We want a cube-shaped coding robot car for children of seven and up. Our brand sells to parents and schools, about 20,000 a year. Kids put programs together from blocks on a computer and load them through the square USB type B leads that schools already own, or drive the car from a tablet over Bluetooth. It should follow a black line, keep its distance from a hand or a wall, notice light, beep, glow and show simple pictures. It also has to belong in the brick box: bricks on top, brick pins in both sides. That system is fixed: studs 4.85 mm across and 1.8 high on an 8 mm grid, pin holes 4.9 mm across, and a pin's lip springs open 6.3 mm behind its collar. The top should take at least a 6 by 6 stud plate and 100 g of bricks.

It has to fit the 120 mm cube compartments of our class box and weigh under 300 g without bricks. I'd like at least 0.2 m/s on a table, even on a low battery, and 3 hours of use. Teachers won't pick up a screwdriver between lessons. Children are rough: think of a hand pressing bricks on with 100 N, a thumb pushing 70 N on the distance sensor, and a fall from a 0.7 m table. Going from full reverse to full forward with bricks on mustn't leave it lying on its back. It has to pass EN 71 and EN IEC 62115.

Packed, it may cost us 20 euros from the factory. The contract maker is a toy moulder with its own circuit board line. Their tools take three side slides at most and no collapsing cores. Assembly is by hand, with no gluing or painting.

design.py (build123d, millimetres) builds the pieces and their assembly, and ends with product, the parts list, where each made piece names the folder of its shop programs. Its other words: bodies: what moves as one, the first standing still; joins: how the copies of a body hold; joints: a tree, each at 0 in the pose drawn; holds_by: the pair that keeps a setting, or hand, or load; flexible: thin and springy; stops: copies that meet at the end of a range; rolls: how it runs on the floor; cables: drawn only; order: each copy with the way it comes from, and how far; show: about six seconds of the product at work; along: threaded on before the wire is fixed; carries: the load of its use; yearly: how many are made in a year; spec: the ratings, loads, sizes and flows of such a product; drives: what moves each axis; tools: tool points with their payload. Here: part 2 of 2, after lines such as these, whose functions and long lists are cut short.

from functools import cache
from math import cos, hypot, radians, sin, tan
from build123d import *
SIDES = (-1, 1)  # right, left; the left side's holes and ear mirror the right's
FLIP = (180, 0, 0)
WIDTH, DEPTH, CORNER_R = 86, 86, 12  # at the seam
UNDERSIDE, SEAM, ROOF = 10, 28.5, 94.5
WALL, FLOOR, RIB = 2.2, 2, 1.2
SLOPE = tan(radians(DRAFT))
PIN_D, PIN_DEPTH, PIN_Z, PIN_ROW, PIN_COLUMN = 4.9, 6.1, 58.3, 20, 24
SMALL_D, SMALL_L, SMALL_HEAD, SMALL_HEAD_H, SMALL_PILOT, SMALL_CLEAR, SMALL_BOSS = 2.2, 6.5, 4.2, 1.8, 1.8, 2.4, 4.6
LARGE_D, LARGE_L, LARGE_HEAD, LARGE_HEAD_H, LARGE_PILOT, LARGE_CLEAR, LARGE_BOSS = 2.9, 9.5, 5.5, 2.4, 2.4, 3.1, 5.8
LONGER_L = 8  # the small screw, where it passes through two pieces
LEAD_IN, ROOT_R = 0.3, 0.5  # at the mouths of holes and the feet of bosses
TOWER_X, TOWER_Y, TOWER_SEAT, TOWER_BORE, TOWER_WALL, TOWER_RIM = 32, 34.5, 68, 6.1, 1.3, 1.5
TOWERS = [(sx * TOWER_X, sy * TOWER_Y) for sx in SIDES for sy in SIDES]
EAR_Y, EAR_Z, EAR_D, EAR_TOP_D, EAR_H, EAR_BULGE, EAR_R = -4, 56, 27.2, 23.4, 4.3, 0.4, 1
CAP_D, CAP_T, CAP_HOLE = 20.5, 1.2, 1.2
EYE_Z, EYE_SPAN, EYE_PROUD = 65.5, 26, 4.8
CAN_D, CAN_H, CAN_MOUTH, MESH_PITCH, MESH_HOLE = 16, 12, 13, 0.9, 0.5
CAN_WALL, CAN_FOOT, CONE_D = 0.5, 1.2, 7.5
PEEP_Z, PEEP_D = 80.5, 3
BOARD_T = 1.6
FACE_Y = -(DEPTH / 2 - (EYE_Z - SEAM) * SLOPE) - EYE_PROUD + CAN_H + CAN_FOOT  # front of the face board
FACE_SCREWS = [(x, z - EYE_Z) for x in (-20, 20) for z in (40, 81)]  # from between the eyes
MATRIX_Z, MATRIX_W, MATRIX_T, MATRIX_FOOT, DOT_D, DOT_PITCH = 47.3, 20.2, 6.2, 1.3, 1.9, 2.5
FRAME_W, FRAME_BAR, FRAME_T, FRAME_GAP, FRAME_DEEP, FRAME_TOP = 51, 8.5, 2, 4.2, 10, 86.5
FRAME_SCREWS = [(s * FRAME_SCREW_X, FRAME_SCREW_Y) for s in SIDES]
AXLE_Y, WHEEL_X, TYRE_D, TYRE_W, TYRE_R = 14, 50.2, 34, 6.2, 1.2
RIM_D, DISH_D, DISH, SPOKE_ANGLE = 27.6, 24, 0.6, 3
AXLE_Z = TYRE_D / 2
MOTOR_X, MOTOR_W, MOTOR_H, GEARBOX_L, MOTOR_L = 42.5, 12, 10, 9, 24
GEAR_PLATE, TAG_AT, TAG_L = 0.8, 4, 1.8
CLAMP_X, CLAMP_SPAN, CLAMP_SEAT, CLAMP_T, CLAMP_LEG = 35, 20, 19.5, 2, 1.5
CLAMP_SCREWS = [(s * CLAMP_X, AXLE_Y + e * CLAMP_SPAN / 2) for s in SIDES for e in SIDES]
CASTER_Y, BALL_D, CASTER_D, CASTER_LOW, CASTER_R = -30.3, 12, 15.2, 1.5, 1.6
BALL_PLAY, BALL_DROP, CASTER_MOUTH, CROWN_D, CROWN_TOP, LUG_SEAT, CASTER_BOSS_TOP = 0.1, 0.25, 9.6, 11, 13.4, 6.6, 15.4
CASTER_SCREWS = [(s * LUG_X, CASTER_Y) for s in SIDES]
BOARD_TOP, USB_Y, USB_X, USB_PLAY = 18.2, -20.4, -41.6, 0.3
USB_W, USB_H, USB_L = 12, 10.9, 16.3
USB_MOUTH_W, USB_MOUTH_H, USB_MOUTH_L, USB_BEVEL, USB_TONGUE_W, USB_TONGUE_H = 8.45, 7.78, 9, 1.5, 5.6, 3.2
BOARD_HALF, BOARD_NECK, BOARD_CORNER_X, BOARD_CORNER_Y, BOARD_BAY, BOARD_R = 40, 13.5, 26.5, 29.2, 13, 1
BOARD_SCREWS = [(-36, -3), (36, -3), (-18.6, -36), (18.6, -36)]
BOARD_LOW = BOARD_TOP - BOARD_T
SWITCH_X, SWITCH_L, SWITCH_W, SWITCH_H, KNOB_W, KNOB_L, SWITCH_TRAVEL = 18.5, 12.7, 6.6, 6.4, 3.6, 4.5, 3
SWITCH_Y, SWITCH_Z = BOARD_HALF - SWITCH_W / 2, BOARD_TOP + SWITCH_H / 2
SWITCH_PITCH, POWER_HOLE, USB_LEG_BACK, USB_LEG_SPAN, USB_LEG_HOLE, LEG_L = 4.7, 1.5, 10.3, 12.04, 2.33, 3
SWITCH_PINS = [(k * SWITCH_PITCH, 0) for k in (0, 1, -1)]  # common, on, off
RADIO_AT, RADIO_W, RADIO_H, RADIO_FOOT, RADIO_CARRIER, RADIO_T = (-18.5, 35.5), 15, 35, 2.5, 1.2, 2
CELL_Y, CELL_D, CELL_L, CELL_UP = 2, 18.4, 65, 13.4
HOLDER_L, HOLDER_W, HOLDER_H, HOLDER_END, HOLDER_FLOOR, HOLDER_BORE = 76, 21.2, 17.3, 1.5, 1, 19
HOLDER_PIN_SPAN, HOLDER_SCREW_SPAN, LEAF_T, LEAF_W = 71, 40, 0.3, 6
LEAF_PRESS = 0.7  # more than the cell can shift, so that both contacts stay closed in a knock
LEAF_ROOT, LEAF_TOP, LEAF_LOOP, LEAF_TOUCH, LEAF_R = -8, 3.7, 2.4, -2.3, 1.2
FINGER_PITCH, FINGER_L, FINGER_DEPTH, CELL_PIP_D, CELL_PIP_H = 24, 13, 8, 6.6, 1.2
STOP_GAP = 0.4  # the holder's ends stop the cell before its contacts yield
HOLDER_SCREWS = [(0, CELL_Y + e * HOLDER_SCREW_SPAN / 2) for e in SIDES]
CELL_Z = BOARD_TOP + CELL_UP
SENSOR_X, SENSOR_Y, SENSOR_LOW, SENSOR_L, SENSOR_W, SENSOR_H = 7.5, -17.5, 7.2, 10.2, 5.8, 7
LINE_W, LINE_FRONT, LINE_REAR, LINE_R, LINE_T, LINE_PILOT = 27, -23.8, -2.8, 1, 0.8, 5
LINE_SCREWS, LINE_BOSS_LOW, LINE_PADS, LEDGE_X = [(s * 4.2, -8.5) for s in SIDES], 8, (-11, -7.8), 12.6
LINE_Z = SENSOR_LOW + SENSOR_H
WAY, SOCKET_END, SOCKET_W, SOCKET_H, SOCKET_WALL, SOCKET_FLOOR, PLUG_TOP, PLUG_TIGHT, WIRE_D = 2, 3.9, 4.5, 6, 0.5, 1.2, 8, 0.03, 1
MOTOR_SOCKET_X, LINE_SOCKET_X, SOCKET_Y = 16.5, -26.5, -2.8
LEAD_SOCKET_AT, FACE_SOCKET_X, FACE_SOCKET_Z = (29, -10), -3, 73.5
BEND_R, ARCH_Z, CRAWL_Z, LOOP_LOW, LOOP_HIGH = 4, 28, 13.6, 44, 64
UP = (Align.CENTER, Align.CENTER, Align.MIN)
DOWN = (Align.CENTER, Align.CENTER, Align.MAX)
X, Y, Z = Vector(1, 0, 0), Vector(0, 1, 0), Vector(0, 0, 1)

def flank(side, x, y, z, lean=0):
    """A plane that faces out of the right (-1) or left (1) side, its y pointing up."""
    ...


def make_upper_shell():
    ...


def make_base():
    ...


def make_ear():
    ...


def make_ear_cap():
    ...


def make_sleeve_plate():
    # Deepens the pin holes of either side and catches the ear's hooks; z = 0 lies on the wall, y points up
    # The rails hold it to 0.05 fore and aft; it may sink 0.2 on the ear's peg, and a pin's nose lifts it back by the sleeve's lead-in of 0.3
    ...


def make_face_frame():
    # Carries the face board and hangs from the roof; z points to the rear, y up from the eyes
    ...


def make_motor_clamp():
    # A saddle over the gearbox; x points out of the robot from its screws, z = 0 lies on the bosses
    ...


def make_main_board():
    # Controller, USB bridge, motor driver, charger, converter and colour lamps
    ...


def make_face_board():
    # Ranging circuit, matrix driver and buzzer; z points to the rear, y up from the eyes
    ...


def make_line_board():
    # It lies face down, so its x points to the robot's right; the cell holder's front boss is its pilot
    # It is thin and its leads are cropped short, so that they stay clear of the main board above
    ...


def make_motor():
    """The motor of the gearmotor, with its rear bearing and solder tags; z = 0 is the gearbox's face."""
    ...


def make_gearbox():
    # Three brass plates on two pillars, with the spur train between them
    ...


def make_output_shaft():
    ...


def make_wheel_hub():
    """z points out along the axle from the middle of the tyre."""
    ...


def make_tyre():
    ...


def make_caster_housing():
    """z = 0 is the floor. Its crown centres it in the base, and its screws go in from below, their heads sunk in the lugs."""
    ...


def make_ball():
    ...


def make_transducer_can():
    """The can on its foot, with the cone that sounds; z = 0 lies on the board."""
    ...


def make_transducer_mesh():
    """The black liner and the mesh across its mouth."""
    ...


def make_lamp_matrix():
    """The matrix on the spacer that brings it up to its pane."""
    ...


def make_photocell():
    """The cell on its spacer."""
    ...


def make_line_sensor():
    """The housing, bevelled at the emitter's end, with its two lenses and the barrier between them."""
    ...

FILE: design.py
def make_usb_socket():
    """z = 0 is its face, y points up from its middle."""
    with BuildPart() as socket:
        Box(USB_W, USB_H, USB_L, align=DOWN)
        with BuildSketch() as mouth:
            Rectangle(USB_MOUTH_W, USB_MOUTH_H)
            chamfer(mouth.vertices().group_by(Axis.Y)[-1], USB_BEVEL)
        extrude(amount=-USB_MOUTH_L, mode=Mode.SUBTRACT)
        # Springs at the sides of the mouth
        with Locations((0, 0, -0.5)), GridLocations(USB_MOUTH_W, 0, 2, 1):
            Box(0.5, USB_TONGUE_H, USB_MOUTH_L / 2, align=DOWN)
        with Locations((0, -USB_H / 2, -USB_LEG_BACK)), GridLocations(USB_W - 0.4, 0, 2, 1):
            Box(0.4, LEG_L, 1.6, align=(Align.CENTER, Align.MAX, Align.CENTER))
    return socket.part


def make_usb_tongue():
    with BuildPart() as tongue:
        with Locations((0, 0, -USB_MOUTH_L)):
            Box(USB_TONGUE_W, USB_TONGUE_H, USB_MOUTH_L - 0.6, align=UP)
        chamfer(tongue.edges().group_by(Axis.Z)[-1], LEAD_IN)
    return tongue.part


def make_switch_body():
    """y points out of the robot's back from the body's face."""
    with BuildPart() as body:
        Box(SWITCH_L, SWITCH_W, SWITCH_H, align=(Align.CENTER, Align.MAX, Align.CENTER))
        Box(KNOB_W + SWITCH_TRAVEL, SWITCH_W, KNOB_W + 0.1, mode=Mode.SUBTRACT)
        with Locations(*[(x, -SWITCH_W / 2, -SWITCH_H / 2) for x, _ in SWITCH_PINS]):
            Box(1.1, 0.5, LEG_L, align=DOWN)
    return body.part


def make_switch_knob():
    with BuildPart() as knob:
        with Locations((0, KNOB_L, 0)):
            Box(KNOB_W, KNOB_L + SWITCH_W / 2, KNOB_W, align=(Align.CENTER, Align.MAX, Align.CENTER))
    return knob.part


def make_radio_module():
    """A carrier board that stands on its four-way header, with the radio on one face."""
    with BuildPart() as radio:
        Box(10.2, 2.5, RADIO_FOOT, align=UP)
        with Locations((0, 0, RADIO_FOOT)):
            Box(RADIO_W, RADIO_CARRIER, RADIO_H, align=UP)
        with Locations((0, RADIO_T / 2, RADIO_FOOT + RADIO_H)):
            Box(13, RADIO_T - RADIO_CARRIER, 27, align=DOWN)
        with Locations((0, 1.9, RADIO_H - 9), (0, 1.9, RADIO_H - 18)):
            Box(7, 1, 6)
    return radio.part


def make_cell():
    with BuildPart() as cell:
        Cylinder(CELL_D / 2, CELL_L - CELL_PIP_H, align=UP)
        chamfer(cell.edges().filter_by(GeomType.CIRCLE), 0.4)
        Cylinder(CELL_PIP_D / 2, CELL_L, align=UP)
    return cell.part


def make_cell_holder():
    """It lies along y; its sides reach past the cell's middle and clip it."""
    with BuildPart() as holder:
        Box(HOLDER_W, HOLDER_L, HOLDER_H, align=UP)
        with Locations((0, 0, CELL_UP + (HOLDER_BORE - CELL_D) / 2)):
            # The bed ends close to the can at both ends; the contacts, and the cell's pip, stand in slots between these stops
            with Locations((0, -CELL_PIP_H / 2, 0)):
                Cylinder(HOLDER_BORE / 2, CELL_L - CELL_PIP_H + 2 * STOP_GAP, rotation=(90, 0, 0), mode=Mode.SUBTRACT)
            Box(CELL_PIP_D + 1, HOLDER_L - 2 * HOLDER_END, HOLDER_BORE - 1, mode=Mode.SUBTRACT)
        # The sides are cut down for the fingers, which leaves two pairs of clips
        with Locations((0, 0, HOLDER_H)), GridLocations(0, FINGER_PITCH, 1, 3):
            Box(HOLDER_W, FINGER_L, FINGER_DEPTH, align=DOWN, mode=Mode.SUBTRACT)
        with GridLocations(0, HOLDER_SCREW_SPAN, 1, 2):
            Cylinder(SMALL_CLEAR / 2, HOLDER_FLOOR, align=UP, mode=Mode.SUBTRACT)
            with Locations((0, 0, HOLDER_FLOOR)):
                Cylinder(SMALL_BOSS / 2 + 0.3, CELL_UP / 2, align=UP, mode=Mode.SUBTRACT)
        with GridLocations(0, HOLDER_PIN_SPAN, 1, 2):
            Box(1.1, 0.5, LEG_L, align=DOWN)
    return holder.part


def make_holder_contact():
    """A hairpin leaf, whose free arm bears on the cell just under its axis; y = 0 lies on the holder's end wall, z = 0 on the cell's axis."""
    back, crest = LEAF_T / 2, (HOLDER_L - CELL_L) / 2 - HOLDER_END + LEAF_PRESS - LEAF_T / 2
    with BuildPart() as leaf:
        with BuildSketch(Plane.YZ):
            with BuildLine():
                FilletPolyline((back, LEAF_ROOT), (back, LEAF_TOP), (LEAF_LOOP, LEAF_TOP), (crest, LEAF_TOUCH), (crest, LEAF_TOUCH - 1), (crest - 1, LEAF_TOUCH - 3), radius=LEAF_R)
            trace(line_width=LEAF_T)
        extrude(amount=LEAF_W / 2, both=True)
    return leaf.part


def make_socket(ways):
    """A JST PH header along x, with the slot that keys its plug."""
    length = (ways - 1) * WAY + SOCKET_END
    with BuildPart() as socket:
        Box(length, SOCKET_W, SOCKET_H, align=UP)
        with Locations((0, 0, SOCKET_FLOOR)):
            Box(length - 2 * SOCKET_WALL, SOCKET_W - 2 * SOCKET_WALL, SOCKET_H, align=UP, mode=Mode.SUBTRACT)
            with Locations((0, SOCKET_W / 2, 0)):
                Box(length - SOCKET_END, SOCKET_W, SOCKET_H, align=UP, mode=Mode.SUBTRACT)
    return socket.part


def make_plug(ways):
    length = (ways - 1) * WAY + SOCKET_END
    with BuildPart() as plug:
        with Locations((0, 0, SOCKET_FLOOR)):
            Box(length - 2 * SOCKET_WALL + PLUG_TIGHT, SOCKET_W - 2 * SOCKET_WALL + PLUG_TIGHT, PLUG_TOP - SOCKET_FLOOR, align=UP)
            with Locations((0, SOCKET_W / 4, 0)):
                Box(length - SOCKET_END - 0.2, SOCKET_W / 2, PLUG_TOP - SOCKET_FLOOR, align=UP)
        with Locations((0, 0, PLUG_TOP)):
            Box(length, SOCKET_W, 1, align=DOWN)
    return plug.part


def make_screw(d, length, head, head_h):
    with BuildPart() as screw:
        with BuildSketch(Plane.XZ):
            Polygon((0, -length), (d / 10, -length), (d / 2, 0.8 * d - length), (d / 2, 0), (head / 2, 0), (head / 2, 0.6 * head_h), (head / 3, head_h), (0, head_h), align=None)
        revolve(axis=Axis.Z)
        with Locations((0, 0, head_h)), PolarLocations(0, 2, 0, 180):
            Box(head / 2, d / 4, head_h / 2, align=DOWN, mode=Mode.SUBTRACT)
    return screw.part


# Places
EAR_AT = {s: flank(s, WIDTH / 2 - (EAR_Z - SEAM) * SLOPE, EAR_Y, EAR_Z, SLOPE).location for s in SIDES}
PLATE_AT = {s: flank(s, WIDTH / 2 - WALL - (PIN_Z - SEAM) * SLOPE, 0, PIN_Z, SLOPE).location for s in SIDES}
MOTOR_AT = {s: flank(s, MOTOR_X, AXLE_Y, AXLE_Z).location for s in SIDES}
SPOKE_TURN = {s: Rot(0, 0, 90 + s * (90 + SPOKE_ANGLE)) for s in SIDES}
WHEEL_AT = {s: flank(s, WHEEL_X, AXLE_Y, AXLE_Z).location * SPOKE_TURN[s] for s in SIDES}
FACE_AT = Plane((0, FACE_Y, EYE_Z), x_dir=(-1, 0, 0), z_dir=(0, 1, 0)).location
FACE_FRONT = FACE_AT * Rot(0, 180, 0)
LINE_AT = Location((0, 0, LINE_Z + LINE_T), (0, 180, 0))
USB_AT = flank(-1, -USB_X, USB_Y, BOARD_TOP + USB_H / 2).location
MOTOR_SOCKETS = [Location((s * MOTOR_SOCKET_X, SOCKET_Y, BOARD_TOP)) for s in SIDES]
LINE_SOCKET = Location((LINE_SOCKET_X, SOCKET_Y, BOARD_TOP))
FACE_SOCKETS = [Location((*LEAD_SOCKET_AT, BOARD_TOP), (0, 0, 90)), FACE_AT * Pos(-FACE_SOCKET_X, FACE_SOCKET_Z - EYE_Z, BOARD_T)]

# Leads
PLUG_Z = BOARD_TOP + PLUG_TOP


def wire(colour, start, heading, *moves):
    """One core of a lead. A move is a straight length, or a quarter bend (new heading, radius)."""
    at = Vector(start)
    through = [["body", list(at), list(heading)]]
    for move in moves:
        if isinstance(move, tuple):
            at, heading = at + (heading + move[0]) * move[1], move[0]
        else:
            at += heading * move
        through.append(["body", list(at), list(heading)])
    return {"d": WIRE_D, "finish": f"{colour} plastic", "through": through}


def motor_wire(colour, side, end):
    tag = (side * (MOTOR_X - MOTOR_L - TAG_L / 2), AXLE_Y + end * TAG_AT, AXLE_Z + WIRE_D)
    across = Vector(side * (MOTOR_SOCKET_X + end * WAY / 2) - tag[0], SOCKET_Y - tag[1], 0)
    radius = across.length / 2
    return wire(colour, tag, Z, ARCH_Z - tag[2], (across.normalized(), radius), (-Z, radius), ARCH_Z - PLUG_Z)


def line_wire(colour, k):
    """From its pad, along under the main board, and up through the right motor's bay."""
    step, bend = (k - 1.5) * WAY, BEND_R - WIRE_D / 2
    x, y, turn = LINE_SOCKET_X + step, LINE_PADS[1] + step, BEND_R + (3 - k) * WAY
    return wire(colour, (LINE_PADS[0], y, CRAWL_Z), -X, LINE_PADS[0] - turn - x, (Y, turn),
                SOCKET_Y + bend - y - turn, (Z, bend), ARCH_Z - CRAWL_Z - bend, (-Y, bend), (-Z, bend), ARCH_Z - PLUG_Z)


def face_wire(colour, k):
    """Up the left side, with a hanging loop that lets the shell be lifted by 60."""
    step, turn, high = (k - 3.5) * WAY, BEND_R + k * WAY, FACE_SOCKET_Z - BEND_R
    x, y = LEAD_SOCKET_AT[0], LEAD_SOCKET_AT[1] + step
    return wire(colour, (x, y, PLUG_Z), Z, LOOP_HIGH - PLUG_Z, (-X, BEND_R), (-Z, BEND_R), LOOP_HIGH - LOOP_LOW, (-X, BEND_R), (Z, BEND_R), high - LOOP_LOW, (-X, BEND_R),
                x - 5 * BEND_R - turn - FACE_SOCKET_X + step, (-Y, turn), y - turn - FACE_Y - BOARD_T - PLUG_TOP)


def copies(name, count, first=1):
    return [f"{name}-{k}" for k in range(first, first + count)]


def put(names, way=None, travel=30):
    """A step of assembly."""
    return {"put": [names] if isinstance(names, str) else names, **({"from": list(way), "travel": travel} if way is not None else {})}


def ear_steps(k, side):
    """The plate slides up its rails, and the ear snaps in through the wall and locks it."""
    out = (side, 0, SLOPE)
    return [put(f"Sleeve plate-{k}", (side * SLOPE, 0, -1), 65), put(f"Ear-{k}", out), put(f"Ear cap-{k}", out)]


if __name__ == "__main__":
    ear, cap, clamp, hub, tyre = make_ear(), make_ear_cap(), make_motor_clamp(), make_wheel_hub(), make_tyre()
    motor, gearbox, shaft, can, mesh = make_motor(), make_gearbox(), make_output_shaft(), make_transducer_can(), make_transducer_mesh()
    plate, sensor, contact = make_sleeve_plate(), make_line_sensor(), make_holder_contact()
    socket, plug = ({ways: make(ways) for ways in (2, 4, 8)} for make in (make_socket, make_plug))
    small, large = make_screw(SMALL_D, SMALL_L, SMALL_HEAD, SMALL_HEAD_H), make_screw(LARGE_D, LARGE_L, LARGE_HEAD, LARGE_HEAD_H)
    longer = make_screw(SMALL_D, LONGER_L, SMALL_HEAD, SMALL_HEAD_H)
    assembly = Compound(children=[
        Location((0, 0, 0)) * make_base(),  # Base-1
        Location((0, 0, 0)) * make_upper_shell(),  # Upper shell-1
        *[EAR_AT[s] * ear for s in SIDES],  # Ear
        *[EAR_AT[s] * Pos(0, 0, EAR_H - CAP_T) * cap for s in SIDES],  # Ear cap
        *[PLATE_AT[s] * plate for s in SIDES],  # Sleeve plate
        *[MOTOR_AT[s] * motor for s in SIDES],  # Motor
        *[MOTOR_AT[s] * gearbox for s in SIDES],  # Gearbox
        *[MOTOR_AT[s] * SPOKE_TURN[s] * shaft for s in SIDES],  # Output shaft
        *[Location((s * CLAMP_X, AXLE_Y, CLAMP_SEAT), (0, 0, 90 - 90 * s)) * clamp for s in SIDES],  # Motor clamp
        *[WHEEL_AT[s] * hub for s in SIDES],  # Wheel hub
        *[WHEEL_AT[s] * tyre for s in SIDES],  # Tyre
        Location((0, CASTER_Y, 0)) * make_caster_housing(),  # Caster housing-1
        Location((0, CASTER_Y, BALL_D / 2)) * make_ball(),  # Caster ball-1
        LINE_AT * make_line_board(),  # Line board-1
        *[LINE_AT * Pos(s * SENSOR_X, SENSOR_Y, LINE_T) * sensor for s in SIDES],  # Line sensor
        Location((0, 0, BOARD_LOW)) * make_main_board(),  # Main board-1
        USB_AT * make_usb_socket(),  # USB socket-1
        USB_AT * make_usb_tongue(),  # USB tongue-1
        Location((SWITCH_X, BOARD_HALF, SWITCH_Z)) * make_switch_body(),  # Power switch-1
        Location((SWITCH_X - SWITCH_TRAVEL / 2, BOARD_HALF, SWITCH_Z)) * make_switch_knob(),  # Switch knob-1
        Location((*RADIO_AT, BOARD_TOP)) * make_radio_module(),  # Radio module-1
        Location((0, CELL_Y, BOARD_TOP)) * make_cell_holder(),  # Cell holder-1
        *[Location((0, CELL_Y + e * (HOLDER_L / 2 - HOLDER_END), CELL_Z), (0, 0, 90 + 90 * e)) * contact for e in SIDES],  # Holder contact
        Location((0, CELL_Y - CELL_L / 2, CELL_Z), (-90, 0, 0)) * make_cell(),  # Cell-1
        *[place * socket[2] for place in MOTOR_SOCKETS],  # Motor socket
        *[place * plug[2] for place in MOTOR_SOCKETS],  # Motor plug
        LINE_SOCKET * socket[4],  # Line socket-1
        LINE_SOCKET * plug[4],  # Line plug-1
        *[place * socket[8] for place in FACE_SOCKETS],  # Face socket
        *[place * plug[8] for place in FACE_SOCKETS],  # Face plug
        FACE_AT * Pos(0, 0, BOARD_T + FRAME_GAP) * make_face_frame(),  # Face frame-1
        FACE_AT * make_face_board(),  # Face board-1
        *[FACE_FRONT * Pos(s * EYE_SPAN / 2, 0, 0) * can for s in SIDES],  # Transducer
        *[FACE_FRONT * Pos(s * EYE_SPAN / 2, 0, CAN_FOOT + CAN_H - CAN_WALL) * mesh for s in SIDES],  # Transducer mesh
        FACE_FRONT * Pos(0, MATRIX_Z - EYE_Z, 0) * make_lamp_matrix(),  # Lamp matrix-1
        FACE_FRONT * Pos(0, PEEP_Z - EYE_Z, 0) * make_photocell(),  # Photocell-1
        *[Location((x, y, CLAMP_SEAT + CLAMP_T)) * small for x, y in CLAMP_SCREWS],  # Clamp screw
        *[Location((x, y, LUG_SEAT), FLIP) * longer for x, y in CASTER_SCREWS],  # Caster screw
        *[Location((x, y, LINE_Z + LINE_T)) * small for x, y in LINE_SCREWS],  # Line board screw
        *[Location((x, y, BOARD_TOP)) * small for x, y in BOARD_SCREWS],  # Main board screw
        *[Location((x, y, BOARD_TOP + HOLDER_FLOOR)) * longer for x, y in HOLDER_SCREWS],  # Holder screw
        *[FACE_FRONT * Pos(x, y, 0) * small for x, y in FACE_SCREWS],  # Face board screw
        *[Location((x, y, FRAME_TOP - FRAME_T), FLIP) * small for x, y in FRAME_SCREWS],  # Frame screw
        *[Location((x, y, TOWER_SEAT - FLOOR), FLIP) * large for x, y in TOWERS],  # Shell screw
    ])

YELLOW, WHITE = "#ffc63c plastic", "#f6f5fa plastic"
SMALL_SCREW = {"bought": f"TAPPING {SMALL_D}x{SMALL_L}"}
GEARMOTOR = "N20 micro metal gear motor 75:1, 3 to 6 V, 160 rpm at 3.7 V, stall 0.47 A at 4.2 V"
TRANSDUCER = "ultrasonic transducer 40 kHz 16 mm"
USB = "USB type B receptacle, right angle"
SWITCH = "slide switch SS-12D06, right-angle pins, 3 A"
HOLDER = "18650 cell holder with solder pins, spring clips and end stops"
WHEEL = "rubber-tyred wheel 34 mm for N20 gear motors, 3 mm D-bore"
CASTER = "ball caster for small robots, 12 mm steel ball, two counterbored lugs"
WHEELS = ("right wheel", "left wheel")
MAIN_SOCKETS = [*copies("Motor socket", 2), "Line socket-1", "Face socket-1"]
CORES = ("red", "black", "yellow", "green", "blue", "white", "orange", "grey")

product = {
    "name": "Cube coding robot",
    "yearly": 20000,
    "pieces": {
        # Shell and base are of lightly pigmented ABS, which passes the lamps' light
        "Upper shell": {"folder": "upper_shell", "material": "ABS", "finish": YELLOW},
        "Base": {"folder": "base", "material": "ABS", "finish": WHITE},
        "Ear": {"folder": "ear", "material": "ABS", "finish": WHITE},
        "Ear cap": {"folder": "ear_cap", "material": "ABS", "finish": "#ffd83c plastic"},
        "Sleeve plate": {"folder": "sleeve_plate", "material": "ABS", "finish": YELLOW},
        "Face frame": {"folder": "face_frame", "material": "ABS", "finish": WHITE},
        "Motor clamp": {"folder": "motor_clamp", "material": "ABS", "finish": WHITE},
        "Main board": {"folder": "main_board", "material": "FR4", "finish": "#1c1c20 plastic"},
        "Face board": {"folder": "face_board", "material": "FR4", "finish": "#1c1c20 plastic"},
        "Line board": {"folder": "line_board", "material": "FR4", "finish": "#1c1c20 plastic"},
        "Motor": {"bought": GEARMOTOR, "material": "steel", "finish": "nickel", "grams": 6},
        "Gearbox": {"bought": GEARMOTOR, "material": "brass", "finish": "brass", "grams": 3.4},
        "Output shaft": {"bought": GEARMOTOR, "material": "steel", "finish": "steel", "grams": 0.6},
        "Wheel hub": {"bought": WHEEL, "material": "PA6", "finish": WHITE, "grams": 2.8},
        "Tyre": {"bought": WHEEL, "material": "rubber NR", "finish": "#36363c rubber", "grams": 2.2},
        "Caster housing": {"bought": CASTER, "material": "acetal (POM)", "finish": WHITE, "grams": 1.2},
        "Caster ball": {"bought": CASTER, "material": "steel", "finish": "chrome", "grams": 7},
        "Transducer": {"bought": TRANSDUCER, "material": "aluminium", "finish": "aluminium", "grams": 1.7},
        "Transducer mesh": {"bought": TRANSDUCER, "material": "PA6", "finish": "#2e2825 plastic", "grams": 0.3},
        "Lamp matrix": {"bought": "LED matrix 788BS, 8 x 8 red, 2 V 20 mA, on a spacer", "material": "PBT-GF30", "finish": "black plastic", "grams": 3},
        "Photocell": {"bought": "photoresistor GL5528 on a spacer", "material": "PA6", "finish": "#3a2820 plastic", "grams": 0.3},
        "Line sensor": {"bought": "reflective infrared sensor TCRT5000, lenses and daylight filter, 0.2 to 15 mm", "material": "PC", "finish": "black plastic", "grams": 0.3},
        "USB socket": {"bought": USB, "material": "steel", "finish": "nickel", "grams": 3},
        "USB tongue": {"bought": USB, "material": "PBT-GF30", "finish": "white plastic", "grams": 0.3},
        "Power switch": {"bought": SWITCH, "material": "steel", "finish": "nickel", "grams": 1.2},
        "Switch knob": {"bought": SWITCH, "material": "PA6", "finish": "black plastic", "grams": 0.1},
        "Radio module": {"bought": "Bluetooth serial module HC-06, 5 V 40 mA", "material": "FR4", "finish": "#1f4fa0 plastic", "grams": 3},
        "Cell": {"bought": "CELL 18650", "finish": "#3a7bd0 plastic", "grams": 45},
        "Cell holder": {"bought": HOLDER, "material": "PP", "finish": "black plastic", "grams": 6},
        "Holder contact": {"bought": HOLDER, "material": "stainless spring steel 301", "finish": "nickel", "grams": 0.4, "flexible": True},
        **{f"{name} socket": {"bought": f"JST PH header B{ways}B-PH-K, 2 A", "material": "PA6", "finish": "#efe9d8 plastic", "grams": ways / 10} for name, ways in (("Motor", 2), ("Line", 4), ("Face", 8))},
        **{f"{name} plug": {"bought": f"JST PH plug PHR-{ways}, 2 A", "material": "PA6", "finish": "white plastic", "grams": ways / 10} for name, ways in (("Motor", 2), ("Line", 4), ("Face", 8))},
        **{f"{name} screw": SMALL_SCREW for name in ("Clamp", "Line board", "Main board", "Face board", "Frame")},
        **{f"{name} screw": {"bought": f"TAPPING {SMALL_D}x{LONGER_L}"} for name in ("Caster", "Holder")},
        "Shell screw": {"bought": f"TAPPING {LARGE_D}x{LARGE_L}"},
    },
    "bodies": {
        "body": ["Base-1"],
        "right wheel": ["Output shaft-1", "Wheel hub-1", "Tyre-1"],
        "left wheel": ["Output shaft-2", "Wheel hub-2", "Tyre-2"],
        "ball": ["Caster ball-1"],
        "knob": ["Switch knob-1"],
    },
    "joins": [
        *[[f"Wheel hub-{k}", f"Output shaft-{k}", "press"] for k in (1, 2)],
        # The plugs hold by their own friction locks and pull out by hand
        *[[f"{name} plug-{k}", f"{name} socket-{k}", "press"] for name in ("Motor", "Face") for k in (1, 2)],
        ["Line plug-1", "Line socket-1", "press"],
        ["Cell-1", "Cell holder-1", "snap"],
        *[[f"Ear-{k}", f"Sleeve plate-{k}", "snap"] for k in (1, 2)],
        *[[f"Ear cap-{k}", f"Ear-{k}", "press"] for k in (1, 2)],
        *[[part, "Main board-1", "solder"] for part in ("USB socket-1", "Power switch-1", "Radio module-1", "Cell holder-1", *MAIN_SOCKETS)],
        *[[part, "Face board-1", "solder"] for part in (*copies("Transducer", 2), "Lamp matrix-1", "Photocell-1", "Face socket-2")],
        *[[part, "Line board-1", "solder"] for part in copies("Line sensor", 2)],
    ],
    "joints": [
        *[{"name": name, "type": "hinge", "on": "body", "moves": name, "at": [s * WHEEL_X, AXLE_Y, AXLE_Z], "axis": [1, 0, 0]} for name, s in zip(WHEELS, SIDES)],
        {"name": "caster", "type": "ball", "on": "body", "moves": "ball", "at": [0, CASTER_Y, BALL_D / 2], "axis": [0, 0, 1]},
        {"name": "power", "type": "slide", "on": "body", "moves": "knob", "at": [SWITCH_X, BOARD_HALF, SWITCH_Z], "axis": [1, 0, 0], "range": [0, SWITCH_TRAVEL],
         "holds_by": ["Power switch-1", "Switch knob-1"]},
    ],
    "stops": [{"joint": "power", "at": at, "between": ["Switch knob-1", "Power switch-1"]} for at in (0, SWITCH_TRAVEL)],
    # 160 rpm without load is 0.28 m/s on 34 mm tyres. The gearmotor gives 0.04 N m at 0.47 A; its driver holds it to 0.27 A, or 0.021 N m
    "drives": [{"joint": name, "by": [f"Gearbox-{k}", f"Output shaft-{k}"], "rated": 0.012, "peak": 0.021, "speed": 960, "brake": False} for k, name in enumerate(WHEELS, 1)],
    "rolls": {"along": [0, -1, 0], "wheels": [*[[name, f"Tyre-{k}"] for k, name in enumerate(WHEELS, 1)], ["caster.lean", "Caster ball-1"]]},
    "tools": [{"on": "Upper shell-1", "at": [0, 0, ROOF], "payload_kg": 0.1}],
    "carries": [{"on": ["Upper shell-1"], "newtons": 1}],
    # Rails
    #   VUSB   5 V from the USB socket through a 0.75 A resettable fuse. Switched on it feeds +5V (0.45 A at most), and the converter and the charger rest;
    #          switched off it feeds only the TP4056 charger (0.4 A, with a thermistor beside the cell, and red and green lamps at the back)
    #   VBAT   2.9 to 4.2 V, 1.5 A at most from the cell, through its DW01A protection, a 2 A resettable fuse and the power switch, which is the stop;
    #          the controller reads it on an analogue input, and at 2.93 V a supervisor turns +5V off, and with it the motor driver;
    #          a 5.1 V Zener diode takes what the motors generate when the robot is pushed with its switch off
    #   +5V    0.45 A at most, unplugged from the TLV61070 converter on VBAT: controller, USB bridge, radio, lamps and sensors
    # Loads and inputs
    #   Right and left motor   VBAT: one 1 A bridge of the DRV8847 (2.7 to 18 V) each, which chops at 0.27 A, so that a locked motor takes 0.64 W
    #                          and warms by about 32 K; Timer1 and Timer0; two cores to a 2 A plug; no brake, no encoder
    #   Line sensors           16 mA from an output of the ATmega328P, which reads two analogue inputs lit and unlit to cancel daylight; four-core lead
    #   Transducers            +5V, 5 mA: bridge driver, amplifier and comparator on the face board, burst and echo in the eight-core face lead
    #   Lamp matrix            +5V, 100 mA: HT16K33 on the face board, I2C in the face lead
    "cables": [
        *[motor_wire(colour, s, e) for s in SIDES for colour, e in zip(("red", "black"), SIDES)],
        *[line_wire(colour, k) for k, colour in enumerate(CORES[:4])],
        *[face_wire(colour, k) for k, colour in enumerate(CORES)],
    ],
    # The motors and the line board come with their leads soldered on; a plug is listed where it is plugged in
    "order": [
        put("Base-1"),
        *[put([f"Motor-{k}", f"Gearbox-{k}", f"Output shaft-{k}"], Z, 65) for k in (1, 2)],
        put(copies("Motor clamp", 2), Z, 60),
        put(copies("Clamp screw", 4), Z, 60),
        put(["Caster housing-1", "Caster ball-1"], -Z),
        put(copies("Caster screw", 2), -Z),
        {"group": "line board", "steps": [put("Line board-1"), put(copies("Line sensor", 2), -Z)]},
        put("@line board", Z, 65),
        put(copies("Line board screw", 2), Z, 65),
        {"group": "main board", "steps": [
            put("Main board-1"), put(["USB socket-1", "USB tongue-1"], Z), put(["Power switch-1", "Switch knob-1"], Z), put(MAIN_SOCKETS, Z),
            put(["Cell holder-1", *copies("Holder contact", 2)], Z), put("Radio module-1", Z)]},
        put("@main board", Z, 60),
        put([*copies("Main board screw", 4), *copies("Holder screw", 2)], Z, 60),
        put([*copies("Motor plug", 2), "Line plug-1"], Z, 55),
        put("Cell-1", Z, 55),
        {"group": "head", "steps": [
            put("Upper shell-1"),
            *[step for k, s in enumerate(SIDES, 1) for step in ear_steps(k, s)],
            {"group": "face", "steps": [
                put("Face board-1"), *[put([f"Transducer-{k}", f"Transducer mesh-{k}"], -Y) for k in (1, 2)], put(["Lamp matrix-1", "Photocell-1"], -Y),
                put("Face socket-2", Y), put("Face frame-1", Y), put(copies("Face board screw", 4), -Y), put("Face plug-2", Y)]},
            {"put": ["@face"], "path": [[0, 8, -8 * SLOPE], [0, 0, -70]]},
            put(copies("Frame screw", 2), -Z, 70)]},
        put("Face plug-1", Z, 55),  # with the head held above the base
        put("@head", Z, 55),
        put(copies("Shell screw", 4), -Z, 80),
        *[put([f"Wheel hub-{k}", f"Tyre-{k}"], X * s, 15) for k, s in enumerate(SIDES, 1)],
    ],
    "show": [
        {"move": {"power": SWITCH_TRAVEL}, "seconds": 0.4},
        {"light": True, "seconds": 0.4},
        {"move": {"roll": 160}, "seconds": 1.6},
        {"move": {"roll": 40}, "seconds": 1.3},
        {"move": {"roll": 220}, "seconds": 1.5},
        {"move": {"roll": 160}, "seconds": 0.8},
    ],
    "spec": {"grams": 260, "size": [107, 93, 96], "volts": 3.7, "watts": 2.5, "run_hours": 3,
             # A hand that presses bricks onto the roof, and a thumb on an eye
             "loads": [{"on": "Upper shell-1", "newtons": 100, "way": [0, 0, -1], "at": [0, 0, ROOF]}, {"on": "Transducer-1", "newtons": 70, "way": [0, 1, 0]}]},
}
